Hello,

We are a small firm that builds survey equipment to order, each unit for a single customer. We need a towed underwater vehicle, without thrusters, that images the seabed with its own laser line scanner while a ship tows it. We expect to build six a year.

It must work down to 400 m and up to 6 knots, flying 3 to 20 m above the bottom. It must steer up, down and sideways, reaching at least 20 m off the ship's track. The scanner should cover a 70° swath, with lines no more than 15 mm apart at 6 knots. We also want side-scan sonar on both sides, a look-ahead sonar and a position beacon. The laser must not fire in air.

Some customers will fit their own scanner. These have housings 277 mm across and up to 1500 mm long, and weigh up to 170 kg, so the payload bay must take them.

The ship's cable is 17 mm armoured, with a 10 mm watertight core that carries 600 V AC, 2 A and single-mode fibres. It pulls up to 5 kN, from straight ahead to straight up, and up to 25° aside. Please keep running power within 900 W.

Without the cable termination the vehicle must fit a deck space 2.6 m long, 1.5 m wide and 1.4 m high. It should weigh no more than 350 kg in air with its standard scanner. It has to stand on deck unaided, lift from one point and survive touching the seabed. It lives in salt water and on open decks, from -2 to 40 °C.

Our shop turns, mills, routes, saws, bends, welds and prints. Suppliers nearby offer sheet cutting, castings, forgings, extrusions, mouldings, gears, rubber work and the usual coatings. Customers service these far from us, so ordinary tools should be enough.

Regards

# The design

**What the water and the cable ask**

At 400 m the pressure is 1025 × 9.81 × 400 = 4.0 MPa. At 6 knots (3.09 m/s) the dynamic pressure is 0.5 × 1025 × 3.09² = 4.9 kPa. The worst tow case is 5 kN pulled 25° aside, which gives 2.1 kN of side load at the nose. The payload bay must hold 170 kg, or 1.7 kN.

**A square of foils instead of a finned body**

A single body with cross fins is the obvious alternative. In 1.4 m of height, a 277 mm body leaves 0.56 m for each upright fin, or 1.12 m of sideways-steering span. The lower fin would also stand on the deck.

I choose a box: four tubes on a 1050 mm square, joined by foils at bow and stern. Its two bow struts give 2 × 0.83 = 1.67 m of span. The lower tubes are skids, and the scanner hangs 200 mm above their underside. The bow foils have 265 mm chord and carry flaps. The stern foils have 160 mm chord and are fixed.

With a lift coefficient of 0.8, the struts give 2 × 0.221 m² × 4.9 kPa × 0.8 = 1.7 kN sideways. Against a 5 kN pull that leans the cable about 20°.

**Buoyancy that cannot collapse**

Sealed upper tubes would be simplest, but a long 225 × 3 mm aluminium tube buckles near 0.4 MPa. The tubes therefore flood and hold six cores of 300 kg/m³ foam. Each core displaces 17.9 litres and lifts 13 kg net, 78 kg in all. The foam sits high and the scanner low, which keeps the vehicle upright.

**Foils, saddles and plates**

The foils are extruded 6063, because they need a smooth outside and a closed cell for the joints. A bent skin would need welded ribs. Milled 6061 saddles bolt to the tubes, and their spigots enter the foil cells, held by cross screws. A year needs only about 20 m of the bow section, so the mill's minimum run may exceed it.

Cradles, rack, tow post and keel beam are cut from 20 mm 6061 plate, which needs no dies or moulds at six a year. Tube caps are turned HDPE.

**Turning a flap against the flow**

The longest flap is 861 mm by 111 mm. Full dynamic pressure gives 0.096 m² × 4.9 kPa = 470 N, acting 37 mm behind the hinge: 17 N m. I rate the drive at 25 N m.

A planetary gearmotor alone would need a brake or constant current. I follow a 5:1 planetary head with a 40:1 worm. The lead angle is atan(1.5/20) = 4.3°, so it locks at rest; under way the servo holds it. The gearmotor gives 1.4 N m and the worm needs 1.2 N m for 25 N m out. Speed is 3000/200 = 15 rpm, or 90°/s. The flaps work to ±20° and a pin stops them at ±25°.

A dry drive would have 4 MPa across its shaft seal and 1.26 kN pushing on a 20 mm shaft. Oil filling with a compensator removes both. Worm thrust is 25/0.030 = 0.83 kN, taken by one 6000 bearing of about 2 kN static rating. Handbooks allow so small a bearing only a quarter of its rating along the axis, 0.5 kN, so larger or angular-contact bearings must replace the worm's two, and then pass a life test.

Each tube's bow holds one drive, which slides out through the nose. A slotted coupling leaves the flap shaft in place.

**Drawing lines on the seabed**

Two four-sided pyramid mirrors share one shaft, one for sending and one for receiving. At 4000 rpm they draw 267 lines a second, 11.6 mm apart at 6 knots. The laser beam meets its mirror 15 mm off the axis. At 35° of scan it is still 15 × sin 10° = 2.6 mm from the facet's edge, and its radius is 1.5 mm.

The mirrors look out 320 mm apart, so the spot's image moves with height. At 3 m it lies 125 × 1.33 × 320/3000 = 17.7 mm off the lens axis, inside the 20 mm field stop. At the swath's edges the facet covers only about two thirds of the lens, so the picture darkens there.

A direct motor between the mirrors avoids a belt. The shaft runs in two 6002 bearings, and needs no shaft seal because the whole scanner is sealed.

**Keeping 4 MPa out**

The scanner keeps the 277 mm diameter of customers' own housings, so the same clamps serve both. Its aluminium wall sees 38 MPa at the 246 mm seal bore. Full acrylic rings serve as windows, since flat panes would each need a frame and would break up the swath. They see 18 MPa.

The electronics bottle is 250 mm across with a 10 mm wall, and buckles near 11 MPa. Its rear cap is 25 mm thick and sees about 107 MPa, doubled at the central port, against 276 MPa yield. Housings are turned from 6061 and hard anodised. Caps have two O-rings each.

**Taking the pull**

Two crossed 25 mm pins let the cable swing from ahead to overhead and 25° aside. The armour is potted in a cone that narrows from 44 to 22 mm, so pull wedges it tighter. The core leaves through a side window and runs uncut to an oil-filled junction box. A splice in the termination would put a live joint at the most loaded place.

Side pull yaws the tow post by 2.11 kN × 235 mm = 496 N m. Screws on the post's centre line would resist that over only 10 mm. Two angles spread their screws 84 mm apart, which brings the yaw load to 3.0 kN a screw. The post bends to about 40 MPa.

**Power and leads**

A transformer in its own pod turns 600 V into 110 V, with a fuse on each side and a 30 mA leakage relay. The bottle makes 48 V for the drives and 24 V for the rest. Every drive has its own unspliced lead. The 24 mm grommets pass its 16.8 mm plug beside another 6 mm lead.

The laser needs the deck key, a turning mirror and an immersion switch that closes at 0.2 bar, about 2 m down. The flight controller is to pass the key's signal on only while its own depth sensor reads 5 m or more. That is 0.5 bar, or 1% of the sensor's range, so a small drift on deck doesn't pass for water.

**Building and servicing**

Inserts and foam go into the tubes first, and saddles onto them. Each side frame is built flat, then wings and cross flaps join the two. The drives' leads are drawn in, the drives slide in through the noses, and the caps follow. The payload is assembled and pressure-tested aside, then bolted to the braces. Tow post, termination, beacon and the rest of the harness come last. Jacking threads free the large caps.

**Check against the brief**

The model that follows still lacks the changes asked for under mass, power, laser and speed, and the floats and extension asked for under customer scanners; all hold up its release.

- Deck space: met, 2273 × 1275 × 1243 mm.
- Mass 350 kg: missed. The estimate is 401 kg, to be weighed. Some 51 kg must come out. The scanner's tubes (41 kg) and the 20 mm plates (about 25 kg) can't yield that alone, so the other housings and the foam must give too, and strength, balance and weight in water be worked out again; if that falls short, the buyer must say whether more weight will do. It now displaces about 350 litres, so it hangs some 42 kg heavy in sea water and the cable carries that.
- Depth 400 m: the bottle and the scanner's aluminium walls hold by calculation. The acrylic's creep, and the bending of the window seats, which take its load about 12 mm inside the middle of the housing's wall, must still be worked out. Scanner, bottle, pods and connectors are then to be pressure-tested. The foam is sold for 450 m, a small margin.
- Line spacing: met, 11.6 mm.
- Swath 70°: met for the beam; brightness at the edges to be tested.
- Height 3 to 20 m: the spot stays in the field stop throughout, though at 3 m the window's seat clips the edge of the received light, a loss still to be worked out. Range in murky water is to be tested.
- Steering up, down and 20 m aside: to be tested. A 20° lean needs about 60 m of cable, before cable drag, which must be added to the sum. Up and down, the bow wings also give 1.7 kN, against 0.4 kN of weight in water.
- Cable pull: the post and its angle screws hold by calculation at 5 kN and 25° aside, at 40 of 276 MPa and 3.0 of the 12 kN at which even the softest A4 screw yields; the whole path and snatch loads are to be tested.
- Customer scanners: met for size at 277 × 1500 mm, like the standard one, though their windows must clear the three clamps. One under 1050 mm misses an end clamp and needs an extension, not yet in the model. The 170 kg is to be load-tested. The heaviest adds 81 kg, and more once the standard scanner is lightened, so floats, still to be sized and not yet in the model, go on the cradles' M10 trim seats.
- Power 900 W: the drives take up to 4 × 48 V × 2.6 A = 500 W, the scanner about 150 W and the rest about 55 W. At 90% supply efficiency that is 780 W, before the transformer's own loss; to be tested. Unchecked, hard steering would draw 4 × 48 V × 5.6 A = 1075 W in the drives alone for up to 5 s, so the flight controller must hold the four to 500 W together, at the price of slower flaps; the model still allows each 6 A.
- Sonars and beacon: fitted.
- Laser dark in air: not yet shown. Stuck shut, the immersion switch by itself would let the laser fire on deck, so the flight controller must also withhold the enable signal until its depth sensor reads 5 m; the model lacks this guard. Both act through one interlock relay, whose maker must confirm that no single fault closes it. Switch and guard are each to be proved alone on each unit.
- Standing, lifting, grounding: it stands on its skids, and the eye lies over the estimated centre of mass. A skid lands before its sonar array up to about 18° of heel. The lift and a hard landing are to be tested.
- Salt water, -2 to 40 °C: coatings and zinc anodes are provided; to be tested.
- Speed 6 knots: the flap drives have the torque, 17 of 25 N m, once their worm bearings are changed; steady flight is to be tested.
- Ordinary tools: drives and caps come off with hexagon keys and spanners; to be tested on deck.

design.py (build123d, millimetres) builds the pieces and their assembly, and ends with product, the parts list, where each made piece names the folder of its shop programs. Its other words: bodies: what moves as one, the first standing still; joins: how the copies of a body hold; joints: a tree, each at 0 in the pose drawn; stops: copies that meet at the end of a range; couples: gears, screws, belts and cables; cables: drawn only; order: each copy with the way it comes from, and how far; show: about six seconds of the product at work; carries: the load of its use; yearly: how many are made in a year; spec: the ratings, loads, sizes and flows of such a product; drives: what moves each axis; tools: tool points with their payload; tolerances: datums, sizes and fits that matter, by piece. Part 1 of 4:

FILE: design.py
"""Steerable box-kite towed vehicle with a laser line scanner. x runs to port, y aft from the leading edges, z up from the skids."""
import math
from collections import defaultdict, namedtuple
from contextlib import contextmanager

from build123d import *


# ---------------------------------------------------------------- sizes: frame
HALF = 525  # the four tube axes form a square of twice this
UPPER_D, UPPER_WALL = 225, 3
LOWER_D, LOWER_WALL = 160, 4
Z_LOW = LOWER_D / 2
Z_MID, Z_UP = Z_LOW + HALF, Z_LOW + 2 * HALF
TUBE_FROM, TUBE_TO = -5, 2090
CAP_SPIGOT, CAP_WALL, CAP_PLAY, CAP_SCREW_IN, CAP_ANGLES = 26, 14, 0.5, 13, (105, 225, 345)  # the play suits a raw tube's bore
NOSE_DEPTH, SONAR_SEAT, TAIL_DEPTH = 80, 24, 55
DRAINS, DRAIN_D, VENT_D, VENT_ANGLE, FLOOD_IN = (330, 1950), 11, 5.5, 225, 70  # tubes and foils flood, and bear no pressure
RAW_PLAY, RIVET_NUT = 1, (9, 16)  # room for a raw tube's bore, a side; an M6 rivet nut's hole and length
FOAM_FROM, FOAM_LENGTH, FOAM_COUNT, FOAM_BORE, BOND_LINE = 440, 490, 3, 25, 0.15

CHORD, THICK, HINGE, FLAP_R, COVE_R, LIP = 265, 44, 172, 18, 20, 160  # bow foils
SLIM_CHORD, SLIM_THICK, Y_STERN = 160, 38, 1920  # stern foils and braces
SADDLE_H, SPIGOT_H, SPIGOT_PLAY = 12, 48, (0.2, 0.5)  # play a side across and along an extruded cell
BOW_CELL, SLIM_CELL, CELL_LENGTH, CELL_R = (34, 80), (28, 66), 84, 5  # a foil's main cell: width and middle
BOLT_PITCH, CROSS_PITCH, CROSS_IN = 30, 30, 24
DUCT, DUCT_D, TAIL_SCREW = 137.5, 26, 224  # along the chord; a duct hole with its grommet passes a small plug beside another lead
INSERT_SIZE, KNEE_LAP, LIMBER_D = (36, 86, 16), 20, 16  # a knee reaches so many degrees past its bolts, and is notched over the drain
SHAFT_D, SHAFT_IN, PIN_D, PIN_IN = 20, 60, 5, 30  # flap shafts
BUSH_D, BUSH_FLANGE, END_PLAY = 25, 2, 0.5
FLAP_GAP = BUSH_FLANGE + END_PLAY
STRUT_SPAN = 2 * HALF - (UPPER_D + LOWER_D) / 2 - 2 * SADDLE_H
UPPER_SPAN = 2 * HALF - UPPER_D - 2 * SADDLE_H
LOWER_SPAN = 2 * HALF - LOWER_D - 2 * SADDLE_H
X_TRUNK = 120  # where the upper harness enters its wing
GLAND_THREAD, GLAND_PITCH, LEAD_D = 20, 40, 6  # each lead has a gland of its own, whose tapped hole passes its plug
WING_LEADS = {"upper": {"obstacle sonar": X_TRUNK - GLAND_PITCH, "upper": X_TRUNK, "port": X_TRUNK + GLAND_PITCH}, "lower": {"starboard": -GLAND_PITCH / 2, "lower": GLAND_PITCH / 2}}
BOND_SCREW = {BOW_CELL: 20, SLIM_CELL: 124}  # along the chord; its cup point bites into the tube, and so puts saddle and foil in circuit with the tube's anode
SMALL_ANODE, ANODE_TAP, TUBE_ANODE, CAP_ANODE, POD_ANODE, CASE_ANODE = (30, 15), 12, 380, (0, -70), (24, -22), (16, -15)  # size, depth of its thread, and its places
ANODE_ANGLE = 90  # round an upper tube
ANODE_RISE = 50  # inboard on a skid
KEY_HOLE = 14  # lets an M8 screw's head through a foil's near wall
ARRAY_FROM, ARRAY_LENGTH, ARRAY_DIP, ARRAY_SCREWS = 715, 1130, 20, (60, 565, 1070)

# ---------------------------------------------------------------- sizes: flap drive
MODULE, TEETH, WORM_D, FACE, BACKLASH, GEARHEAD = 1.5, 40, 20, 14, 0.2, 5  # a stock worm set of centre distance 40
WHEEL_D, LEAD, FLANK = TEETH * MODULE, math.pi * MODULE, math.tan(math.radians(20))
WORM_X, WORM_HALF = -(WORM_D + WHEEL_D) / 2, 14
DRIVE_IN = 85  # the wheel's middle lies so far under the tube's skin
CASE_X, CASE_Y, CASE_Z, CASE_R = (-68, 48), (-44, 46), 28, 6
ROOM_D, ROOM_FLOOR, LID_T, LID_HALF, LID_SPIGOT = 66, -9, 5, 38, 10
LID_SCREWS = [(a * 30, b * 30) for a in (1, -1) for b in (1, -1)]
CAN_SCREWS = [(a * 22, b * 22) for a in (1, -1) for b in (1, -1)]
MOUNT_SCREWS, SENSOR_SCREWS = [(40, 16), (40, -16)], [(0, 19), (0, -19)]
BEARINGS = {"6000": (10, 26, 8), "6802": (15, 24, 5), "6804": (20, 32, 7), "6002": (15, 32, 9)}
RELIEF_D, REGISTER, SENSOR_WALL = 20, 8, 3 - CASE_Z
WORM_BEARINGS, LOW_BEARING, HIGH_BEARING = (-30, 30), -15, CASE_Z - LID_SPIGOT
CAN_BORE, CAN_D, CAN_LENGTH, CAN_FLOOR, CAN_FLANGE, PLATE_T, PLATE_SPIGOT = 44, 50, 134, 122, 5, 4, 7.9
MOTOR_D, MOTOR_LENGTH, MOTOR_PILOT, MOTOR_CIRCLE = 42, 100, 22, 16
HUB_PIN, COUPLING_FROM, COUPLING_PIN, COUPLING_TO, TONGUE, TONGUE_LENGTH = 12, 35, 42, 61, 12, 10
STOP_RADIUS, STOP_ANGLE, STOP_PIN, STOP_SLOT, STOP_DEPTH, FLAP_RANGE = 21, 25, (8, 18), 10, 4, 20
BULKHEAD_T, LEAD_WAY = 12, (-26, 43)
OIL_WAY, OIL_SLOT = 15, (4, 0.8)  # from the gear case to the motor can, through the motor plate
OIL_BLEED, OIL_FILL, SENSOR_PORT = (0, CASE_Y[0], 5), (0, -16), (0, 16)  # filled nose up from the can's end, and bled at the case's plug and the compensator's port

# ---------------------------------------------------------------- sizes: scanner
SCAN_D, SCAN_BORE, SCAN_RAW, Y_SCAN = 277, 246, 240, 950
Z_SCAN = 200 + SCAN_D / 2
WINDOW_FROM, WINDOW_W, WINDOW_D, WINDOW_BORE = 120, 80, 271.5, 204
SEAT_T, SEAT_SPIGOT, SEAT_LIP, WEB_HALF = 12, 8, 3, 15
BODY_HALF, TUBE_START, SCAN_END = WINDOW_FROM - SEAT_T, WINDOW_FROM + WINDOW_W + SEAT_T, 725
SCAN_TUBE, SCAN_FLANGE, SCAN_SPIGOT, SCAN_CIRCLE, SCAN_POCKET = SCAN_END - TUBE_START, 25, 34, 131, 6
SCAN_PORTS = [(45, 60), (-45, 60)]
ROD_CIRCLE, ROD_LENGTH, INNER_AT, OUTER_AT, DISC_T = 95, 680, 225, 655, 10
SHELF_TOP, SHELF_W, SHELF_SCREW, WIRE_HOLE = -65, 104, 42, (0, 85)
CONDUIT_D, CONDUIT_BORE, CONDUIT_SEAT, CONDUIT_TO = 25, 21, 24, 240
BEAM_DROP, LENS_DROP, LENS_CIRCLE, BARREL_D, BARREL_LENGTH, BARREL_FLOOR = 15, 32, 37, 62, 125, 3
FIELD_R, FIELD_HALF, FIELD_APEX = 20, 45, 5  # the field stop is a sector: its radius, half its angle, and how far its apex lies past the axis
IRIS_T, IRIS_CIRCLE, IRIS_MOTOR, CATHODE_D = 6, 27, (40, 20), 44  # the iris's motor: its height over the lens's axis, and its length
SEND_CURVE, RECEIVE_CURVE = 520, 440  # the facets' hollow radii
FACE_GROOVE, WINDOW_SEAL = (4, 2.3), 131  # ISO 3601-2 face groove for 3 mm cord, and its radius in the window seats
SEND_D, RECEIVE_D, SEND_HUB, RECEIVE_HUB, HUB_LENGTH, HUB_D = 50, 127, 128, 106, 14, 30
SPINDLE_D, SPINDLE_FROM, SPINDLE_TO, SPINDLE_CIRCLE, SPINDLE_CAP_CIRCLE = 70, -95, 40, 42, 30
STATOR_D, STATOR_AT, STATOR_LENGTH, SCAN_BEARINGS, SCAN_SHAFT_D = 50, -75, 40, (-94, 25), 15
ENCODER_SCREWS = [(27, 0), (-27, 0)]
CHASE_W, CHASE_FLOOR, CHASE_SLOT = 11, 29, (-27, -15)  # the motor's leads lie sunk in a chase along the spindle, and enter it by a slot

# ---------------------------------------------------------------- sizes: bottle, pods, cradle, tow joint
BOTTLE_D, BOTTLE_BORE, BOTTLE_RAW, Z_BOTTLE, Y_BOTTLE, BOTTLE_TUBE = 250, 232, 230, 625, 370, 730
BOTTLE_FLANGE, BOTTLE_SPIGOT, BOTTLE_CIRCLE = 20, 28, 123
COLLAR_D, COLLAR_LENGTH, COLLAR_RAMP = 258, 20, 10  # the bottle's ends, thick enough for the cap screws beside the seals' lead-in
PORT_CIRCLE, PORT_ANGLES = 80, {"lower": -10, "sonar pod": 20, "upper": 50, "power": 77, "depth": 103, "sonars": 130, "fibre": 160, "scanner": 190}
INNER_PORTS = {"starboard": (44, -8), "port": (38, 24), "obstacle sonar": (0, 10)}
PORT_FITTINGS = {**dict.fromkeys(("upper", "lower", "port", "starboard"), "Small connector"), "obstacle sonar": "Sonar connector", "power": "Mains connector", "depth": "Depth sensor", "fibre": "Fibre connector"}
TRAY_TOP, TRAY_W, TRAY_LENGTH, TRAY_SCREW, FOOT_SCREWS = -45, 180, 640, 60, [(35, -80), (-35, -80)]
SERVO_SIZE, FLIGHT_SIZE, BOARD_T, BOARD_EDGE, BOARD_CORNER, SPACER_H = (76, 90), (86, 130), 1.6, 5, 3, 8
SERVO_PLUGS = {"supply": (-10, -38), "bus": (11, -38), "motor": (-8, 38), "hall": (32, 20), "angle": (32, -2)}
FLIGHT_PLUGS = {"supply": (-18, -58), "control": (-37, 4), "bus": (3, -58), "link": (21, -58), "outputs": (-13, 58), "attitude": (37, -32), "depth": (37, -12), "sonars": (21, 58)}
FUSE_BLOCK, POD_FUSE, POD_UNIT_COLLAR, TRANSFORMER_LENGTH = (50, 24, 30), 32, 45, 240
PANEL_SCREWS, PANEL_STUD, PANEL_WAY, PANEL_NOTCH, NOSE_STUD = [(11, 42), (11, -42)], (11, 22), (11, -22), -24, (0, 51)  # the fuse panel, on the transformer's far end; its notch by angle
# Bought units on the shelves: length, width, height, and their middles across and along the shelf
LASER_SHELF = {"Laser": (160, 50, 65, 0, 100), "Laser driver": (80, 70, 35, 0, 360), "Laser interlock": (70, 24, 30, 39, 100)}
RECEIVER_SHELF = {"Photomultiplier": (100, 56, 70, 0, 185), "High voltage supply": (50, 60, 25, 0, 282), "Digitiser": (70, 84, 30, 0, 368)}
TRAY_UNITS = {"Drive supply": (170, 76, 45, -45, 335), "Payload supply": (170, 76, 45, -45, 535), "Attitude sensor": (50, 45, 25, 48, 590), "Fibre multiplexer": (70, 60, 25, 48, 502),
              "Control supply": (60, 36, 28, -68, 52), "Scanner breaker": (60, 24, 30, -28, 52)}
PANEL_UNITS = {"Secondary fuse": (*FUSE_BLOCK, POD_FUSE, 0), "Leakage relay": (70, 40, 60, -22, 0)}
SCAN_BOARD_AT, FLIGHT_AT, SERVOS_AT = (0, 252), (-45, 165), [(48, 70 + 108 * k) for k in range(4)]
EAR, EAR_T, EARTH_STUD, TRAY_STUD = 10, 4, (0, 36), (0, 50)

POD_D, POD_BORE, POD_RAW, POD_SPIGOT, POD_FLANGE, POD_NOSE, POD_SCREW_IN = 140, 125, 123.5, 40, 15, 35, 9
POD_MOUTH, POD_LAND, POD_GROOVES, POD_PURGE = 128, 15, (-36, -28), (-22, 0)  # the screws lie in a wider mouth, so the O-rings pass their holes untouched
BRACKET_T = 12
POWER_POD, POWER_TUBE, SONAR_POD, SONAR_TUBE = (100, 860), 650, (227, 575), 380
POD_PORTS, POD_TAB, POD_CIRCLE, POD_MOUNTS, POD_ANGLES = [(-44, 20), (-44, -20)], [(-86, 14), (-86, -14)], 48, (0, 100, 260), (0, 120, 240)
BEACON_AT, SLEEVE_D, SLEEVE_WALL, SLEEVE_FROM, SLEEVE_LENGTH, BEACON_NOSE, BEACON_TAIL = (240, 313), 204, 10, 1850, 200, 190, 100
BEACON_END_D, BEACON_SEAM = SLEEVE_D - 4, (100, 3, 1.5)  # a seam round the nose: how far ahead of the sleeve, width, depth
BEACON_D, BEACON_LENGTH, BEACON_PORT, PYLON_SCREW, BEACON_ANGLES = 60, 320, 14, 16, (30, 150, 270)

PLATE, STATIONS, LINER, SPLIT = 20, (550, 980, 1580), 2, 1
SCAN_SEAT, BOTTLE_SEAT = SCAN_D / 2 + LINER - 0.2, BOTTLE_D / 2 + LINER - 0.2
CRADLE_HALF, BLOCK_HALF, EAR_H, CRADLE_BOLT, BOTTLE_BOLT = 190, 156, 19, 172, 144
BRACE_ANGLE = math.degrees(math.atan2(Z_SCAN - Z_LOW, HALF))
HEAD_AT, LUG_LENGTH, LUG_HOLES = 200, 56, (158, 182)  # from the scanner's axis
BRACE_SPAN = math.hypot(HALF, Z_SCAN - Z_LOW) - LOWER_D / 2 - HEAD_AT - 2 * SADDLE_H
STAY_ANGLE, STAY_D, STAY_TOP, STAY_EYE = 50, 14, 140, 22
STAY_RUN = (HALF - STAY_TOP) / math.cos(math.radians(STAY_ANGLE))
Z_STAY = Z_LOW + STAY_RUN * math.sin(math.radians(STAY_ANGLE))
STAY_LENGTH, STAY_FLAT, STAY_END = STAY_RUN - LOWER_D / 2 - STAY_EYE, 34, 14
RAIL, RAIL_WALL, Z_RAIL, Y_RACK, X_WAIST = 40, 4, 487, 120, 100
BLOCK_T, BLOCK_H, BLOCK_FROM, BLOCK_TO, BLOCK_SCREWS = 36, 320, 135, 958, (300, 340, 840, 880)
BLOCK_EDGE, BLOCK_SINK, BLOCK_SLEEVE = 6, (20, 8), 10
TRIM_SEATS = [(k * 111, -111) for k in (1, -1)]  # M10 in each cradle, for the weights or floats that a payload asks
BOX_HALF, BOX_DEPTH, BOX_ROOM, BOX_FLOOR, BOX_LID, BOX_SEAL = 95, 80, 150, 25, 20, 81
BOX_SCREWS = [(a * 68, b * 68) for a in (1, -1) for b in (1, -1)]
POST_FRONT, POST_SCREWS, RACK_SCREWS, BEAM_SCREWS = 60, (69, 91), (490, 742), (800, 870)
ANGLE_LEG, ANGLE_WALL, ANGLE_LENGTH, ANGLE_GAUGE, ANGLE_BOLTS, ANGLE_SCREWS = 50, 10, 230, 32, (-75, -25, 25, 75), (-100, 100)  # the post's angles; their holes from the bottle's axis
CREST_TOP, CREST_HALF, CREST_EAR, CREST_SCREWS, CREST_PINS, CREST_PIN = 373, 18, 59, (160, 255, 350), (190, 320), (10, 40)  # from the bottle's axis
RECOVERY_EYE, EYE_D = (880, 1045), 36  # over the centre of mass
Y_TOW, TOW_PIN_D, TOW_BUSH_D, TOW_DRAWN, SWIVEL_RANGE = -20, 25, 30, 85, 25
YOKE_HALF, YOKE_W, CROTCH, SHOULDER, SWIVEL_AT, FORK_GAP = 25, 28, 42, 62, 95, 20.6
PIVOT_HALF, THRUST_T = 30, 3  # the pivot's fork, and the flanges of its bushes
PIVOT_GAP = PLATE + 2 * THRUST_T + 0.4
SOCKET_D, SOCKET_TOP, CUP_IN, CUP_D, CUP_LENGTH, CUP_BORE, CUP_SCREW = 60, 290, 60, 120, 165, 30, 25
BOOT_TO, BOOT_TIP = 520, 24  # the bend restrictor
BOOT_FLANGE, CUP_FLARE = (50, 6), (30, 2)
TOW_CABLE_D, CORE_D, CORE_OUT, CORE_WINDOW = 17, 10, 110, (100, 165, 17)  # the core leaves the socket sideways, through a window: from, to, width
CORE_CLIP, CLIP_DROP = (90, 476), 39  # holds the core's loop
BASKET_FROM, BASKET_THREAD, BASKET_NECK, BASKET_GRIP, BASKET_RUN_OUT = 172, 48, (44.5, 9), 18, 5  # the basket screws onto the socket: the thread, its relief's size and length, and its length
CONE, CONE_THROAT = (44, 22), 4  # the basket's cone: 2.6 cables wide and 5 long
THREAD_FROM = BASKET_FROM + BASKET_NECK[1]
THREAD_TO = THREAD_FROM + BASKET_GRIP
CONE_FROM, BASKET_LOCK = THREAD_TO + BASKET_RUN_OUT, THREAD_FROM - 4
FORK_END = (SWIVEL_AT - SHOULDER - math.sqrt(SOCKET_D**2 - FORK_GAP**2) / 2 * math.sin(math.radians(SWIVEL_RANGE))) / math.cos(math.radians(SWIVEL_RANGE))

PITCH = {3: 0.5, 4: 0.7, 5: 0.8, 6: 1, 8: 1.25, 10: 1.5, 12: 1.5, 16: 1.5, 20: 1.5, 48: 2}  # M12 to M20 are the fine threads of underwater connectors and glands
CLEAR = {3: 3.4, 4: 4.5, 5: 5.5, 6: 6.6, 8: 9, 10: 11}
GLAND = {2: (1.55, 2.7), 3: (2.35, 4), 4: (3.15, 5)}  # ISO 3601-2 piston grooves by cord: depth from the bore, width
SEAL_LEAD = (1.5, 5)  # the 17 degree mouth of a bore that 4 mm cord enters: its flare a side, and its length
POINT = math.tan(math.radians(31))  # a 118 degree drill
EDGE_BREAK, RIM_BREAK = 0.3, 0.5  # on the frame's plates and access holes, where it isn't drawn, and on the open ends of tubes
X, Y, Z = Vector(1, 0, 0), Vector(0, 1, 0), Vector(0, 0, 1)
ON_BASE = (Align.CENTER, Align.CENTER, Align.MIN)
Hole = namedtuple("Hole", "kind at along d depth drilled")
holes = []  # the hole table of the pieces built so far


# ---------------------------------------------------------------- sketches and holes
def polar(radius, angle):
    return radius * math.cos(math.radians(angle)), radius * math.sin(math.radians(angle))


def circle_of(radius, count, start=0):
    return [polar(radius, start + 360 * k / count) for k in range(count)]


def radial(angle):
    """The way out from a tube's axis (Y), from +Z round to +X."""
    return Vector(math.sin(math.radians(angle)), 0, math.cos(math.radians(angle)))


def frame(origin, z=Z, x=None):
    return Location(Plane(origin=Vector(origin), x_dir=x, z_dir=z))


def outline(*points):
    """A face through points. A third number rounds that corner (a negative one chamfers it); a fourth bows the side that leaves it to the right, with that radius."""
    corners, edges = [], []
    for before, point, after in zip(points[-1:] + points[:-1], points, points[1:] + points[:1]):
        here, size = Vector(*point[:2]), point[2] if len(point) > 2 else 0
        u, v = ((Vector(*other[:2]) - here).normalized() for other in (before, after))
        half = math.radians(u.get_angle(v)) / 2
        back = size / math.tan(half) if size > 0 else -size
        corners.append((here + u * back, here + v * back))
        if size > 0:
            edges.append(Edge.make_three_point_arc(corners[-1][0], here + (u + v).normalized() * (size / math.sin(half) - size), corners[-1][1]))
        elif size:
            edges.append(Edge.make_line(*corners[-1]))
    for point, (_, a), (b, _) in zip(points, corners, corners[1:] + corners[:1]):
        if len(point) > 3:
            rise = math.copysign(abs(point[3]) - math.sqrt(point[3] ** 2 - (b - a).length ** 2 / 4), point[3])
            edges.append(Edge.make_three_point_arc(a, (a + b) / 2 + (b - a).normalized().cross(Z) * rise, b))
        elif (b - a).length > 1e-6:
            edges.append(Edge.make_line(a, b))
    face = Face(Wire(edges))
    return face if face.normal_at().Z > 0 else -face


def both_sides(*half):
    """An outline symmetric about Y from its +X half, which rises."""
    bows = [()] + [p[3:] for p in half[:-1]]
    other = [(-p[0], p[1], p[2] if len(p) > 2 else 0, *bow) for p, bow in zip(half, bows) if p[0]]
    if not half[-1][0]:
        half = (*half[:-1], (*half[-1][:2], 0, *bows[-1]))
    return outline(*half, *other[::-1])


def section(*points):
    """Half the section of a round piece: radius, height."""
    return Plane.XZ * outline(*points)


def groove(bore, spigot, start, cord):
    """The four corners of an O-ring groove in a spigot, rising from start."""
    root = bore / 2 - GLAND[cord][0]
    return [(spigot / 2, start), (root, start), (root, start + GLAND[cord][1]), (spigot / 2, start + GLAND[cord][1])]


def seal_mouth(bore, z):
    """The two corners of a bore's lead-in, from its mouth at z downward."""
    return [(bore / 2 + SEAL_LEAD[0], z), (bore / 2, z - SEAL_LEAD[1])]


def bore_out(points, along, *steps):
    tool = Solid.revolve(section((0, -0.5), (steps[0][0], -0.5), *steps), 360, Axis.Z)
    add([tool.moved(frame(p, along)) for p in points], mode=Mode.SUBTRACT)


def list_holes(kind, points, along, d, depth, drilled=None):
    holes.extend(Hole(kind, Vector(p), Vector(along), d, depth, drilled) for p in points)


def drill(points, along, d, depth, kind="drilled"):
    bore_out(points, along, (d / 2, depth), (0, depth))
    list_holes(kind, points, along, d, depth)


def ream(points, along, d, depth):
    drill(points, along, d, depth, "reamed")


def tap_through(points, along, size, depth):
    drill(points, along, size, depth, "tapped")


def countersink(points, along, size, depth):
    head, r = 1.12 * size, CLEAR[size] / 2
    bore_out(points, along, (head, 0), (r, head - r), (r, depth), (0, depth))
    list_holes("countersunk", points, along, size, depth)


def tap(points, along, size, depth, drilled=None):
    """A blind thread; the tap drill runs three pitches deeper, or as far as drilled."""
    core, deep = round(size - PITCH[size], 1) / 2, drilled or depth + 3 * PITCH[size]
    bore_out(points, along, (size / 2, depth), (core, depth), (core, deep), (0, deep + core * POINT))
    list_holes("tapped", points, along, size, depth, deep)


def at_height(points, z):
    return [(x, y, z) for x, y in points]


def nose(radius, half, flat):
    """The leading edge of a foil: a nose circle and the flank that runs into the flat."""
    flank = ((flat - radius) ** 2 + half**2 - radius**2) / (2 * (half - radius))
    share = radius / (flank - radius)
    return [(0, 0, 0, radius), ((flank - half) * share, radius - (flat - radius) * share, 0, flank), (half, flat)]


def sweep_radius(run, drop):
    return (run**2 + drop**2) / (2 * drop)


def bow_foil():
    return both_sides(*nose(12, THICK / 2, 60), (THICK / 2, 100, 0, sweep_radius(HINGE - 100, THICK / 2 - FLAP_R)), (FLAP_R, HINGE), (2, CHORD))


def slim_foil():
    return both_sides(*nose(11, SLIM_THICK / 2, 45), (SLIM_THICK / 2, 87, 0, sweep_radius(SLIM_CHORD - 87, SLIM_THICK / 2 - 3)), (3, SLIM_CHORD))


def bolts_in(cell):
    return [cell[1] + k * BOLT_PITCH for k in ((-1, 0, 1) if cell == BOW_CELL else (-1, 1))]


def crosses_in(cell):
    return [cell[1] + k * CROSS_PITCH / 2 for k in (-1, 1)]


# ---------------------------------------------------------------- tubes, caps and what is bonded into them
def tube(d, wall, drain, more=(), rim=0):
    """Lies along Y; one member leaves it toward +Z and one toward +X."""
    root = [(y, CLEAR[10]) for y in bolts_in(BOW_CELL)] + [(Y_STERN + y, CLEAR[10]) for y in bolts_in(SLIM_CELL)]
    root += [(DUCT, DUCT_D), (HINGE, SHAFT_D + 2), (TAIL_SCREW, CLEAR[6])]
    pattern = [(angle, y, size) for angle in (0, 90) for y, size in root] + [(drain, y, DRAIN_D) for y in DRAINS] + list(more)
    pattern += [(angle, y, CLEAR[6]) for angle in CAP_ANGLES for y in (TUBE_FROM + CAP_SCREW_IN, TUBE_TO - CAP_SCREW_IN)]
    with BuildPart() as part:
        with BuildSketch(Plane.XZ.offset(-TUBE_TO)):
            Circle(d / 2)
            Circle(d / 2 - wall, mode=Mode.SUBTRACT)
        extrude(amount=TUBE_TO - TUBE_FROM)
        if rim:
            chamfer(part.edges().filter_by(GeomType.CIRCLE).group_by(SortBy.RADIUS)[-1], rim)
        for angle, size in sorted({(angle, size) for angle, _, size in pattern}):
            drill([radial(angle) * (d / 2) + Y * y for a, y, s in pattern if (a, s) == (angle, size)], -radial(angle), size, wall + 3)
    return part.part


def make_upper_tube():
    return tube(UPPER_D, UPPER_WALL, 45, [(VENT_ANGLE, y, VENT_D) for y in DRAINS] + [(ANODE_ANGLE, TUBE_ANODE, RIVET_NUT[0])], RIM_BREAK)


def skid_angle(side, rise):
    """The angle round a skid tube of a line that rises inboard; side is 1 to port."""
    return rise if side > 0 else 90 - rise


STAY_SPACER = 8
Y_STAY = STATIONS[1] + PLATE / 2 + STAY_SPACER + 0.2 * STAY_D
Y_EYE = Y_STAY + 0.2 * STAY_D + 6


def skid_tube(side):
    more = [(skid_angle(side, BRACE_ANGLE), y - SLIM_CHORD / 2 + b, CLEAR[10]) for y in STATIONS[::2] for b in bolts_in(SLIM_CELL)]
    more += [(skid_angle(side, STAY_ANGLE), Y_EYE, CLEAR[10])] + [(skid_angle(side, 180 + ARRAY_DIP), ARRAY_FROM + y, RIVET_NUT[0]) for y in ARRAY_SCREWS]
    more += [(skid_angle(side, ANODE_RISE), TUBE_ANODE, RIVET_NUT[0])]
    return tube(LOWER_D, LOWER_WALL, skid_angle(side, 285), more)


def make_port_skid_tube():
    return skid_tube(1)


def make_starboard_skid_tube():
    return skid_tube(-1)


def end_cap(bore, crown, room):
    """A spigot below z = 0 with three radial threads; crown is the outside, room the hollow's upper corners."""
    r = bore / 2 - CAP_PLAY
    with BuildPart() as part:
        revolve(section((r - CAP_WALL, -CAP_SPIGOT), (r, -CAP_SPIGOT, -1), (r, 0), *crown, *room, (r - CAP_WALL, 0)), Axis.Z)
        for angle in CAP_ANGLES:
            tap_through([(*polar(r, angle), -CAP_SCREW_IN)], (*polar(-1, angle), 0), 6, CAP_WALL + 1)
    return part.part


UPPER_BORE, LOWER_BORE = UPPER_D - 2 * UPPER_WALL, LOWER_D - 2 * LOWER_WALL
NOSE_BASE = UPPER_D / 2 - 1.5
NOSE_R = sweep_radius(NOSE_BASE, NOSE_DEPTH)
SONAR_SCREWS, SONAR_PORT = [(32, 0), (-32, 0)], 22


def make_nose_dome():
    return end_cap(UPPER_BORE, [(NOSE_BASE, 0, 0, NOSE_R), (0, NOSE_DEPTH)], [(0, 52), (45, 52)])


def make_sonar_nose():
    flat = math.sqrt(NOSE_R**2 - (NOSE_R - NOSE_DEPTH + SONAR_SEAT) ** 2)
    with BuildPart() as part:
        add(end_cap(UPPER_BORE, [(NOSE_BASE, 0, 0, NOSE_R), (flat, SONAR_SEAT), (SONAR_PORT / 2, SONAR_SEAT)], [(SONAR_PORT / 2, SONAR_SEAT - 15), (70, SONAR_SEAT - 15)]))
        drill(at_height(SONAR_SCREWS, SONAR_SEAT), -Z, CLEAR[8], 15)
    return part.part


def make_tail_cap():
    return end_cap(UPPER_BORE, [(UPPER_D / 2, 0), (UPPER_D / 2, TAIL_DEPTH, 50), (0, TAIL_DEPTH)], [(0, 38), (65, 38)])


def make_skid_cap():
    return end_cap(LOWER_BORE, [(LOWER_D / 2, 0, 0, LOWER_D / 2), (0, LOWER_D / 2)], [(0, 50), (30, 50)])


def make_buoyancy_core():
    r = UPPER_BORE / 2 - RAW_PLAY
    with BuildPart() as part:  # bonded along the tube's crown; the bore passes the flooding water
        revolve(section((FOAM_BORE / 2, 0), (r, 0, -3), (r, FOAM_LENGTH, -3), (FOAM_BORE / 2, FOAM_LENGTH)), Axis.Z)
    return part.part


def insert(bore):
    """A tapped bar whose crown, at z = 0, fits the tube's bore."""
    width, length, height = INSERT_SIZE
    with BuildPart() as part:
        with BuildSketch(Plane.XZ):
            with Locations((0, -bore / 2)):
                Circle(bore / 2 - 0.04)
            Rectangle(width, 2 * height, mode=Mode.INTERSECT)
        extrude(amount=length / 2, both=True)
        tap_through([(0, k * BOLT_PITCH, 0) for k in (-1, 0, 1)], -Z, 10, height)
    return part.part


def make_upper_insert():
    return insert(UPPER_BORE)


def make_lower_insert():
    return insert(LOWER_BORE)


def knee(bore):
    """Joins a bolt of the stern strut, on X, to one of the stern wing, on Y, so that the corner's moment doesn't pass through the tube's wall."""
    r = bore / 2 - BOND_LINE
    with BuildPart() as part:
        with BuildSketch():
            add(outline((*polar(r, -KNEE_LAP), 0, r), polar(r, 90 + KNEE_LAP)))
            with Locations(polar(r, 45)):
                Circle(LIMBER_D / 2, mode=Mode.SUBTRACT)
        extrude(amount=PLATE)
        for way in (X, Y):
            tap([way * r + Z * (PLATE / 2)], -way, 10, 19.5, 22.5)
    return part.part


def make_upper_knee():
    return knee(UPPER_BORE)


def make_lower_knee():
    return knee(LOWER_BORE)


def bulkhead(d, bore):
    """Carries a flap drive; Y points to the driven flap. It seats between its two screws and is relieved elsewhere; the leads pass in notches, so the drive comes out plugged in."""
    r, lift = bore / 2 - BOND_LINE, d / 2 - DRIVE_IN
    with BuildPart() as part:
        with BuildSketch():
            Circle(r)
            with Locations((RAW_PLAY, RAW_PLAY)):
                Circle(bore / 2 - RAW_PLAY, mode=Mode.INTERSECT)
            with Locations((WORM_X - 40, lift)):
                RectangleRounded(2 * CASE_Z + 83, 2 * CASE_Z + 3, CASE_R, mode=Mode.SUBTRACT)
            with Locations((LEAD_WAY[0], lift)):
                SlotCenterToCenter(2 * LEAD_WAY[1], 18, rotation=90, mode=Mode.SUBTRACT)
        extrude(amount=BULKHEAD_T)
        tap_through([(x, y + lift, BULKHEAD_T) for x, y in MOUNT_SCREWS], -Z, 8, BULKHEAD_T)
        for way in (X, Y):
            tap([way * r + Z * (BULKHEAD_T / 2)], -way, 6, 17)
    return part.part


def make_upper_bulkhead():
    return bulkhead(UPPER_D, UPPER_BORE)


def make_lower_bulkhead():
    return bulkhead(LOWER_D, LOWER_BORE)


# ---------------------------------------------------------------- saddles, foils and flaps: the chord runs along Y, the span along Z
def spigot(cell):
    """Enters a foil's main cell, and takes its two cross screws."""
    width = cell[0] - 2 * SPIGOT_PLAY[0]
    with BuildPart() as part:
        with BuildSketch(Plane.XY.offset(SADDLE_H)):
            with Locations((0, cell[1])):
                RectangleRounded(width, CELL_LENGTH - 2 * SPIGOT_PLAY[1], CELL_R + 0.5)
        extrude(amount=SPIGOT_H)
        chamfer(part.edges().group_by(Axis.Z)[-1], 1)
        tap_through([(width / 2, y, SADDLE_H + CROSS_IN) for y in crosses_in(cell)], -X, 6, width)
    return part.part


def saddle(d, cell):
    with BuildPart() as part:
        extrude(Plane.XY.offset(-4) * (bow_foil() if cell == BOW_CELL else slim_foil()), SADDLE_H + 4)
        with Locations((0, 0, -d / 2)):
            Cylinder(d / 2, 3 * CHORD, rotation=(90, 0, 0), mode=Mode.SUBTRACT)
        add(spigot(cell))
        drill([(0, y, SADDLE_H + SPIGOT_H) for y in bolts_in(cell)], -Z, CLEAR[10], SADDLE_H + SPIGOT_H + 2)
        tap_through([(0, BOND_SCREW[cell], SADDLE_H)], -Z, 6, SADDLE_H + 1)
        if cell == BOW_CELL:
            drill([(0, DUCT, SADDLE_H)], -Z, DUCT_D, SADDLE_H + 2)
            ream([(0, HINGE, SADDLE_H)], -Z, BUSH_D, SADDLE_H + 2)
            countersink([(0, TAIL_SCREW, SADDLE_H)], -Z, 6, SADDLE_H + 2)
    return part.part


def make_upper_bow_saddle():
    return saddle(UPPER_D, BOW_CELL)


def make_lower_bow_saddle():
    return saddle(LOWER_D, BOW_CELL)


def make_upper_slim_saddle():
    return saddle(UPPER_D, SLIM_CELL)


def make_lower_slim_saddle():
    return saddle(LOWER_D, SLIM_CELL)


Y_LUG = (SLIM_CHORD - PLATE) / 2 - PLATE


def make_brace_head():
    with BuildPart() as part:
        extrude(slim_foil(), SADDLE_H)
        add(spigot(SLIM_CELL))
        with Locations((0, Y_LUG + PLATE / 2, -LUG_LENGTH)):
            Box(32, PLATE, LUG_LENGTH, align=ON_BASE)
        drill([(0, Y_LUG, r - HEAD_AT) for r in LUG_HOLES], Y, CLEAR[10], PLATE)
    return part.part


def foil(cell, span):
    """An extruded foil, with the countersinks of its spigot screws on +X."""
    bow = cell == BOW_CELL
    with BuildPart() as part:
        with BuildSketch():
            add(bow_foil() if bow else slim_foil())
            with Locations((0, cell[1])):
                RectangleRounded(cell[0], CELL_LENGTH, CELL_R, mode=Mode.SUBTRACT)
            if bow:
                with Locations((0, HINGE)):
                    Circle(COVE_R, mode=Mode.SUBTRACT)
                with Locations((0, LIP + CHORD / 2)):
                    Rectangle(2 * THICK, CHORD, mode=Mode.SUBTRACT)
                with Locations((0, DUCT)):
                    RectangleRounded(31, 21, CELL_R, mode=Mode.SUBTRACT)
                add(both_sides((8, 5, 6), (16, 33, 3)), mode=Mode.SUBTRACT)
            else:
                add(both_sides((6, 5, 4), (12, 19.5, 2)), mode=Mode.SUBTRACT)
                add(both_sides((13, 112.5, 3), (3.5, 149, 2)), mode=Mode.SUBTRACT)
        extrude(amount=span)
        skin = (THICK if bow else SLIM_THICK) / 2
        countersink([(skin, y, z) for y in crosses_in(cell) for z in (CROSS_IN, span - CROSS_IN)], -X, 6, skin)
        drill([(-skin, cell[1], z) for z in (FLOOD_IN, span - FLOOD_IN)], X, VENT_D, skin)
    return part.part


def make_broad_strut():
    return foil(BOW_CELL, STRUT_SPAN)


def make_upper_bow_wing():
    with BuildPart() as part:
        add(foil(BOW_CELL, UPPER_SPAN))
        for side, size in ((1, KEY_HOLE), (-1, CLEAR[8])):
            drill([(side * THICK / 2, y, UPPER_SPAN / 2) for y in POST_SCREWS], -side * X, size, THICK / 2)
        tap_through([(-THICK / 2, DUCT, UPPER_SPAN / 2 - x) for x in WING_LEADS["upper"].values()], X, GLAND_THREAD, THICK / 2)
    return part.part


def make_lower_bow_wing():
    with BuildPart() as part:
        add(foil(BOW_CELL, LOWER_SPAN))
        tap_through([(THICK / 2, DUCT, LOWER_SPAN / 2 - x) for x in WING_LEADS["lower"].values()], -X, GLAND_THREAD, THICK / 2)
    return part.part


def make_slender_strut():
    return foil(SLIM_CELL, STRUT_SPAN)


def make_upper_stern_wing():
    return foil(SLIM_CELL, UPPER_SPAN)


def make_lower_stern_wing():
    with BuildPart() as part:
        add(foil(SLIM_CELL, LOWER_SPAN))
        for side, size in ((-1, KEY_HOLE), (1, CLEAR[8])):
            drill([(side * SLIM_THICK / 2, SLIM_CELL[1], LOWER_SPAN / 2 - BEACON_AT[0] + k * PYLON_SCREW) for k in (1, -1)], -side * X, size, SLIM_THICK / 2)
    return part.part


def make_brace():
    return foil(SLIM_CELL, BRACE_SPAN)


def flap(span):
    """The hinge is the Z axis."""
    length, tail = span - 2 * FLAP_GAP, CHORD - HINGE
    flank = polar(FLAP_R, math.degrees(math.asin((FLAP_R - 2) / tail)))
    with BuildPart() as part:
        with BuildSketch():
            add(both_sides((0, -FLAP_R, 0, FLAP_R), flank, (2, tail, 1)))
            Circle(9.5, mode=Mode.SUBTRACT)
            add(both_sides((11.5, 16, 3), (2.2, 70, 1.6)), mode=Mode.SUBTRACT)
        extrude(amount=length)
        for z, way in ((0, Z), (length, -Z)):
            ream([(0, 0, z)], way, SHAFT_D, SHAFT_IN + 2)
        ream([(FLAP_R, 0, z) for z in (PIN_IN, length - PIN_IN)], -X, PIN_D, 2 * FLAP_R + 1)
    return part.part


def make_side_flap():
    return flap(STRUT_SPAN)


def make_upper_flap():
    return flap(UPPER_SPAN)


def make_lower_flap():
    return flap(LOWER_SPAN)


def flap_shaft(out):
    """z = 0 is the flap's end."""
    r = SHAFT_D / 2 - 0.015
    with BuildPart() as part:
        revolve(section((0, -out), (r, -out, -1), (r, SHAFT_IN, -1), (0, SHAFT_IN)), Axis.Z)
        ream([(r, 0, PIN_IN)], -X, PIN_D, SHAFT_D + 1)
    return part.part


SHAFT_OUT = FLAP_GAP + SADDLE_H + DRIVE_IN - COUPLING_TO + TONGUE_LENGTH - 1.5


def make_driven_shaft():
    with BuildPart() as part:
        add(flap_shaft(SHAFT_OUT))
        with Locations(*[(k * (TONGUE / 2 - 0.05 + 10), 0, -SHAFT_OUT) for k in (1, -1)]):
            Box(20, 30, TONGUE_LENGTH, align=ON_BASE, mode=Mode.SUBTRACT)
    return part.part


def make_idle_shaft():
    with BuildPart() as part:  # the thread takes a puller, so a flap comes off with the frame whole
        add(flap_shaft(FLAP_GAP + SADDLE_H))
        tap([(0, 0, -FLAP_GAP - SADDLE_H)], Z, 6, 10)
    return part.part


def make_flap_bush():
    r, bore = BUSH_D / 2 + 0.045, SHAFT_D / 2 + 0.1
    with BuildPart() as part:  # water-lubricated; its flange takes the end thrust, and is captive between saddle and flap
        revolve(section((bore, -11), (r, -11, -0.5), (r, 0), (16, 0), (16, BUSH_FLANGE), (bore, BUSH_FLANGE, -0.5)), Axis.Z)
    return part.part


# ---------------------------------------------------------------- flap drive: the output turns about Z, the worm about Y
def make_drive_case():
    rear = CASE_Y[1]
    with BuildPart() as part:
        extrude(Plane.XZ.offset(-rear) * outline((CASE_X[0], -CASE_Z, CASE_R), (CASE_X[1], -CASE_Z), (CASE_X[1], CASE_Z), (CASE_X[0], CASE_Z, CASE_R)), rear - CASE_Y[0])
        floor, seat = CASE_Z - ROOM_FLOOR, CASE_Z - LOW_BEARING
        r, bottom = BEARINGS["6802"][1] / 2, CASE_Z - SENSOR_WALL
        bore_out([(0, 0, CASE_Z)], -Z, (ROOM_D / 2 + 1, 0), (ROOM_D / 2, 1), (ROOM_D / 2, floor), (r, floor), (r, seat), (RELIEF_D / 2, seat), (RELIEF_D / 2, bottom), (0, bottom))
        r, seat = BEARINGS["6000"][1] / 2, rear - WORM_BEARINGS[0]
        bore_out([(WORM_X, rear, 0)], -Y, (CAN_BORE / 2 + 1, 0), (CAN_BORE / 2, 1), (CAN_BORE / 2, REGISTER), (r, REGISTER), (r, seat), (RELIEF_D / 2, seat), (RELIEF_D / 2, seat + 2), (0, seat + 2))
        with BuildSketch(Plane.XY.offset(ROOM_FLOOR)):  # the stop pin's slot
            swing = STOP_ANGLE - math.degrees((STOP_SLOT - STOP_PIN[0]) / 2 / STOP_RADIUS)
            SlotArc(Edge.make_three_point_arc(polar(STOP_RADIUS, -swing), (STOP_RADIUS, 0), polar(STOP_RADIUS, swing)), STOP_SLOT)
        extrude(amount=-STOP_DEPTH, mode=Mode.SUBTRACT)
        tap_through([(WORM_X, CASE_Y[0], 0)], Y, 12, 13)
        tap_through([OIL_BLEED], Y, 8, 13)
        tap([(CASE_ANODE[0], CASE_Y[0], CASE_ANODE[1])], Y, 6, ANODE_TAP)
        drill([(x, rear, z) for x, z in MOUNT_SCREWS], -Y, CLEAR[8], rear - CASE_Y[0])
        tap(at_height(LID_SCREWS, CASE_Z), -Z, 4, 9)
        tap(at_height(SENSOR_SCREWS, -CASE_Z), Z, 4, 9)
        tap([(WORM_X + x, rear, z) for x, z in CAN_SCREWS], -Y, 4, 9)
    return part.part


def square_off(half, radius):
    """Trims a turned flange square."""
    add(Solid.extrude(Plane.XY.offset(-200) * outline(*[(a * half, b * half, radius) for a, b in ((1, 1), (-1, 1), (-1, -1), (1, -1))]), Z * 400), mode=Mode.INTERSECT)


def make_drive_lid():
    d, low = ROOM_D - 0.06, -LID_SPIGOT
    with BuildPart() as part:  # seats a 6804 bearing and a 20 x 30 x 5 lip seal
        revolve(section((16, low, -0.5), (d / 2, low, -1), *groove(ROOM_D, d, -6.5, 2), (d / 2, 0), (52, 0), (52, LID_T), (15, LID_T, -0.5), (15, 0), (13.5, 0), (13.5, low + 7.15), (16, low + 7.15)), Axis.Z)
        square_off(LID_HALF, 8)
        drill(at_height(LID_SCREWS, LID_T), -Z, CLEAR[4], LID_T)
    return part.part


def make_motor_plate():
    d, top = CAN_BORE - 0.06, PLATE_T + PLATE_SPIGOT
    with BuildPart() as part:
        revolve(section((MOTOR_PILOT / 2, -PLATE_SPIGOT), (d / 2, -PLATE_SPIGOT, -0.5), *groove(CAN_BORE, d, -5.7, 2), (d / 2, 0), (38, 0), (38, PLATE_T), (d / 2, PLATE_T),
                        *groove(CAN_BORE, d, PLATE_T + 3, 2), (d / 2, top, -0.5), (MOTOR_PILOT / 2, top, -0.5)), Axis.Z)
        square_off(CASE_Z, CASE_R)
        drill(at_height(CAN_SCREWS, PLATE_T), -Z, CLEAR[4], PLATE_T)
        countersink(at_height(circle_of(MOTOR_CIRCLE, 3, 90), -PLATE_SPIGOT), Z, 3, top + PLATE_SPIGOT)
        drill([(k * OIL_WAY, 0, top) for k in (1, -1)], -Z, 3, top + PLATE_SPIGOT)
        with Locations((0, 0, top), (0, 0, -PLATE_SPIGOT)):
            Box(CAN_BORE + 2, OIL_SLOT[0], 2 * OIL_SLOT[1], mode=Mode.SUBTRACT)
    return part.part


def make_motor_can():
    with BuildPart() as part:
        revolve(section((CAN_BORE / 2, 0, -1), (38, 0), (38, CAN_FLANGE), (CAN_D / 2, CAN_FLANGE), (CAN_D / 2, CAN_LENGTH, -2), (0, CAN_LENGTH), (0, CAN_FLOOR), (CAN_BORE / 2, CAN_FLOOR)), Axis.Z)
        tap_through([(0, 0, CAN_LENGTH)], -Z, 12, CAN_LENGTH - CAN_FLOOR)
        tap_through(at_height([OIL_FILL, SENSOR_PORT], CAN_LENGTH), -Z, 8, CAN_LENGTH - CAN_FLOOR)
        square_off(CASE_Z, CASE_R)
        drill(at_height(CAN_SCREWS, 0), Z, CLEAR[4], CAN_FLANGE)
    return part.part


WORM_END, WORM_SLOT, WORM_SLOT_DEPTH, WORM_KEY = 48, 3.1, 7.5, (4, 5)


def make_worm():
    """Single start, right hand; its gap faces +X at z = 0. A hexagon key through the compensator's port centres a dead drive by hand."""
    r, (front, rear) = WORM_D / 2, WORM_BEARINGS
    tip, low, high = r + MODULE, -1.25 * MODULE, MODULE + 0.2
    gap = section(*[(r + h, k * (LEAD / 4 + h * FLANK)) for h, k in ((low, -1), (high, -1), (high, 1), (low, 1))])
    turn = Solid.sweep(gap, Wire([Edge.make_helix(LEAD, LEAD, r)]), is_frenet=True)
    with BuildPart() as part:  # the rear journal is k5; the front one is g5, and slips into its bearing, which stays in the case behind the wheel
        revolve(Rot(0, 0, 50) * section((0, front), (4.995, front, -0.5), (4.995, front + 8), (6.75, front + 8), (6.75, -WORM_HALF), (tip, -WORM_HALF, -1.5), (tip, WORM_HALF, -1.5), (6.75, WORM_HALF),
                                        (6.75, rear), (5.005, rear), (5.005, WORM_END, -0.5), (0, WORM_END)), Axis.Z)
        for k in range(-4, 4):
            add(turn.moved(Pos(0, 0, k * LEAD)), mode=Mode.SUBTRACT)
        with Locations((0, 0, WORM_END - WORM_SLOT_DEPTH)):
            Box(WORM_SLOT, 12, WORM_SLOT_DEPTH, align=ON_BASE, mode=Mode.SUBTRACT)
        with BuildSketch(Plane.XY.offset(front)):
            RegularPolygon(WORM_KEY[0] / 2, 6, major_radius=False)
        extrude(amount=WORM_KEY[1], mode=Mode.SUBTRACT)
    return part.part


def wheel_teeth(z):
    """The wheel's section at a height: what the worm's thread leaves of it as the two roll."""
    sweep = [WORM_D / 2 + MODULE * k / 16 for k in range(-20, 21)]  # radii on the worm
    reach = [-WORM_X - math.sqrt(rho**2 - z**2) for rho in sweep]
    root, tip = reach[-1] + 0.01, WHEEL_D / 2 + MODULE * (1 + 2 * (z / FACE) ** 2)

    def flank(radius, side):
        angles = []
        for rho, near in zip(sweep, reach):
            if near < radius:
                along, aside = LEAD / 4 - BACKLASH / 2 + (rho - WORM_D / 2) * FLANK + side * MODULE / 2 * math.asin(z / rho), math.sqrt(radius**2 - near**2)
                angles.append(2 * along / WHEEL_D - abs(math.asin(aside / radius) - 2 * aside / WHEEL_D))
        return radius, side * math.degrees(min(angles))

    edges, flanks = [], [[flank(root + (tip - root) * k / 4, side) for k in range(5)] for side in (-1, 1)]
    for middle in (360 * k / TEETH for k in range(TEETH)):
        rising, falling = ([Vector(*polar(radius, middle + angle), z) for radius, angle in points] for points in flanks)
        edges += [Edge.make_spline(rising, parameters=range(5)), Edge.make_line(rising[-1], falling[-1]), Edge.make_spline(falling[::-1], parameters=range(5)),
                  Edge.make_line(falling[0], rising[0].rotate(Axis.Z, 360 / TEETH))]
    return Face(Wire(edges))


def make_worm_wheel():
    """Throated, so the worm bears along a line: 305 MPa at 25 N m and 385 at 40 by DIN 3996, of the 425 that its bronze bears."""
    with BuildPart() as part:
        loft([wheel_teeth(k * FACE / 4) for k in range(-2, 3)])
        Cylinder(20, FACE, mode=Mode.SUBTRACT)
        revolve(section((SHAFT_D / 2, -FACE / 2, -0.5), (24, -FACE / 2), (24, FACE / 2), (15, FACE / 2), (15, HIGH_BEARING - 1), (11.7, HIGH_BEARING - 1), (11.7, HIGH_BEARING), (SHAFT_D / 2, HIGH_BEARING)), Axis.Z)
        ream([(0, 15, HUB_PIN)], -Y, PIN_D, 31)
        ream([(STOP_RADIUS, 0, -FACE / 2)], Z, STOP_PIN[0], FACE)
    return part.part


SHAFT_FOOT, SHAFT_TOP, MAGNET_SEAT = -24, 48.5, (6.1, 3)

def make_output_shaft():
    r, tight, seat = SHAFT_D / 2 - 0.01, SHAFT_D / 2 + 0.005, LOW_BEARING + 5
    with BuildPart() as part:  # k5 under the wheel and the upper bearing
        revolve(section((0, SHAFT_FOOT + MAGNET_SEAT[1]), (MAGNET_SEAT[0] / 2, SHAFT_FOOT + MAGNET_SEAT[1]), (MAGNET_SEAT[0] / 2, SHAFT_FOOT), (7.505, SHAFT_FOOT, -0.5), (7.505, seat), (8.75, seat), (8.75, seat + 1.5), (tight, seat + 1.5),
                        (tight, CASE_Z - 2), (r, CASE_Z - 1), (r, SHAFT_TOP, -1), (0, SHAFT_TOP)), Axis.Z)
        ream([(0, r, z) for z in (HUB_PIN, COUPLING_PIN)], -Y, PIN_D, SHAFT_D + 1)
    return part.part


def make_coupling():
    with BuildPart() as part:  # its slot lies along the tube, so the drive slides onto the flap shaft's tongue
        revolve(section((SHAFT_D / 2, COUPLING_FROM, -0.5), (16, COUPLING_FROM, -0.5), (16, COUPLING_TO, -0.5), (0, COUPLING_TO), (0, SHAFT_TOP + 0.5), (SHAFT_D / 2, SHAFT_TOP + 0.5)), Axis.Z)
        with Locations((0, 0, COUPLING_TO - TONGUE_LENGTH)):
            Box(TONGUE + 0.1, 40, TONGUE_LENGTH, align=ON_BASE, mode=Mode.SUBTRACT)
        ream([(0, 16, COUPLING_PIN)], -Y, PIN_D, 33)
    return part.part


# ---------------------------------------------------------------- scanner: Z runs out from its middle, Y is up
SEAL_IN = SEAT_SPIGOT + 2


def make_scanner_body():
    r, seat = SCAN_D / 2, SCAN_BORE / 2
    with BuildPart() as part:
        revolve(section((seat, -BODY_HALF, -1.5), (r, -BODY_HALF, -0.5), (r, BODY_HALF, -0.5), (seat, BODY_HALF, -1.5), (seat, WEB_HALF, 5), (SPINDLE_D / 2, WEB_HALF, -1), (SPINDLE_D / 2, -WEB_HALF), (seat, -WEB_HALF, 5)), Axis.Z)
        tap_through(at_height(circle_of(ROD_CIRCLE, 4, 45), WEB_HALF), -Z, 10, 2 * WEB_HALF)
        tap(at_height(circle_of(SPINDLE_CIRCLE, 3, 30), WEB_HALF), -Z, 5, 14)
        drill([(*WIRE_HOLE, WEB_HALF)], -Z, CONDUIT_SEAT, 2 * WEB_HALF)
        tap([(-r, 0, 0)], X, 6, ANODE_TAP)
    return part.part


def make_conduit():
    r, fit, bore = CONDUIT_D / 2, CONDUIT_SEAT / 2 - 0.05, CONDUIT_BORE / 2
    with BuildPart() as part:  # bonded in the web; it keeps the receiver's leads off the large mirror
        revolve(section((bore, -WEB_HALF, -0.5), (fit, -WEB_HALF, -0.5), (fit, WEB_HALF), (r, WEB_HALF), (r, CONDUIT_TO, -0.5), (bore, CONDUIT_TO, -0.5)), Axis.Z)
    return part.part


def face_groove(radius, z):
    """Sinks an O-ring groove into a face at that height."""
    (width, depth), inner = FACE_GROOVE, radius - FACE_GROOVE[0] / 2
    add(Solid.revolve(section((inner, z - depth), (inner + width, z - depth), (inner + width, z + depth), (inner, z + depth)), 360, Axis.Z), mode=Mode.SUBTRACT)


def make_scanner_window():
    r, bore = WINDOW_D / 2, WINDOW_BORE / 2
    with BuildPart() as part:  # a plain ring that bears on its whole ends: at 400 m, 9 MPa along it and 18 round it, both in compression
        revolve(section((bore, 0, -0.5), (r, 0, -0.5), (r, WINDOW_W, -0.5), (bore, WINDOW_W, -0.5)), Axis.Z)
    return part.part


def make_window_seat():
    """z = 0 lies on the housing; the window stands on the other face, inside the lip, free to shrink."""
    r, fit, bore, lip = SCAN_D / 2, SCAN_BORE / 2 - 0.1, WINDOW_BORE / 2, WINDOW_D / 2 + 0.4
    with BuildPart() as part:
        revolve(section((bore, 0), (fit - 6, 0), (fit - 6, -SEAT_SPIGOT), (fit, -SEAT_SPIGOT, -1), (fit, 0), (r, 0), (r, SEAT_T + SEAT_LIP, -0.5), (lip, SEAT_T + SEAT_LIP, -0.5), (lip, SEAT_T), (bore, SEAT_T)), Axis.Z)
        for z in (0, SEAT_T):
            face_groove(WINDOW_SEAL, z)
    return part.part


def make_scanner_tube():
    r, seat, raw, shoulder = SCAN_D / 2, SCAN_BORE / 2, SCAN_RAW / 2, OUTER_AT - TUBE_START
    with BuildPart() as part:
        revolve(section((seat, 0, -1.5), (r, 0, -0.5), (r, SCAN_TUBE, -0.5), *seal_mouth(SCAN_BORE, SCAN_TUBE), (seat, shoulder), (raw, shoulder), (raw, SEAL_IN), (seat, SEAL_IN)), Axis.Z)
        tap(at_height(circle_of(SCAN_CIRCLE, 6), SCAN_TUBE), -Z, 6, 17)
    return part.part


def cap_grooves(length):
    return (-length + 4, -length + 14)


def pressure_cap(d, bore, flange, length, circle, screw):
    """A flat end with two O-rings on an H8/f7 spigot. Three of its screws jack it off in the tapped holes."""
    fit, (inner, outer) = bore - 0.12, cap_grooves(length)
    with BuildPart() as part:
        revolve(section((0, -length), (fit / 2, -length, -1), *groove(bore, fit, inner, 4), *groove(bore, fit, outer, 4), (fit / 2, 0), (d / 2, 0), (d / 2, flange, -0.5), (0, flange)), Axis.Z)
        drill(at_height(circle_of(circle, 6), flange), -Z, CLEAR[screw], flange)
        tap_through(at_height(circle_of(circle, 3, 30), flange), -Z, screw, flange)
    return part.part


def make_scanner_cap():
    with BuildPart() as part:
        add(pressure_cap(SCAN_D, SCAN_BORE, SCAN_FLANGE, SCAN_SPIGOT, SCAN_CIRCLE, 6))
        revolve(section((0, -SCAN_SPIGOT), (104, -SCAN_SPIGOT), (104, -SCAN_POCKET, 8), (0, -SCAN_POCKET)), Axis.Z, mode=Mode.SUBTRACT)
        tap(at_height(SCAN_PORTS, SCAN_FLANGE), -Z, 16, 20, SCAN_FLANGE + SCAN_POCKET)
        tap([(*EARTH_STUD, -SCAN_POCKET)], Z, 4, 12)
        tap([(*CAP_ANODE, SCAN_FLANGE)], -Z, 6, ANODE_TAP)
    return part.part


CLIP_AT, CLIP_GROOVE = SCAN_BEARINGS[1] - 1.55, (33.7, 1.3)  # a DIN 472 groove; the front bearing floats between its clip and its spring


def make_spindle_housing():
    r, seat, clip, clip_top = SPINDLE_D / 2 - 0.025, SCAN_BEARINGS[1], CLIP_GROOVE[0] / 2, CLIP_AT + CLIP_GROOVE[1]
    with BuildPart() as part:
        revolve(section((STATOR_D / 2, SPINDLE_FROM, -0.5), (r, SPINDLE_FROM, -1), (r, WEB_HALF), (50, WEB_HALF), (50, WEB_HALF + 8), (r, WEB_HALF + 8), (r, SPINDLE_TO, -1), (13, SPINDLE_TO),
                        (13, seat + 10), (16, seat + 10), (16, clip_top), (clip, clip_top), (clip, CLIP_AT), (16, CLIP_AT), (16, seat - 5, -0.5), (23, seat - 5),
                        (23, STATOR_AT + STATOR_LENGTH), (STATOR_D / 2, STATOR_AT + STATOR_LENGTH)), Axis.Z)
        drill(at_height(circle_of(SPINDLE_CIRCLE, 3, 30), WEB_HALF + 8), -Z, CLEAR[5], 8)
        tap(at_height(circle_of(SPINDLE_CAP_CIRCLE, 3, 30), SPINDLE_FROM), Z, 4, 12)
        tap(at_height(ENCODER_SCREWS, SPINDLE_TO), -Z, 4, 9)
        for floor, end in ((CHASE_FLOOR, SPINDLE_TO), (CHASE_FLOOR - 8, CHASE_SLOT[1])):
            with BuildSketch(Plane.XZ.offset(-floor)):
                with Locations((0, (CHASE_SLOT[0] + end) / 2)):
                    SlotCenterToCenter(end - CHASE_SLOT[0], CHASE_W, rotation=90)
            extrude(amount=-SPINDLE_D / 2, mode=Mode.SUBTRACT)
    return part.part


def make_spindle_cap():
    r, seat = STATOR_D / 2 - 0.02, SCAN_BEARINGS[0] - SPINDLE_FROM
    with BuildPart() as part:
        revolve(section((13, -6), (SPINDLE_D / 2 - 0.5, -6, -0.5), (SPINDLE_D / 2 - 0.5, 0), (r, 0), (r, 12, -0.5), (16, 12, -0.5), (16, seat), (13, seat)), Axis.Z)
        drill(at_height(circle_of(SPINDLE_CAP_CIRCLE, 3, 30), -6), Z, CLEAR[4], 6)
    return part.part


MIRROR_BORE, MIRROR_GRIP, KEY_AT, KEY_SLOT, APEX_OFF = 22, 12, 3, 6, 7
SEND_APEX, SEND_SCREW = WINDOW_FROM + WINDOW_W / 2 + BEAM_DROP - SEND_HUB, 25
RECEIVE_APEX, RECEIVE_SCREW = WINDOW_FROM + WINDOW_W / 2 + LENS_DROP - RECEIVE_HUB, 60
KEY_PINS = (SEND_HUB + KEY_AT, -RECEIVE_HUB - KEY_AT)
SCAN_FITS = (SCAN_SHAFT_D / 2 + 0.005, SCAN_SHAFT_D / 2 - 0.01)  # its radius under the bearings and in the mirrors
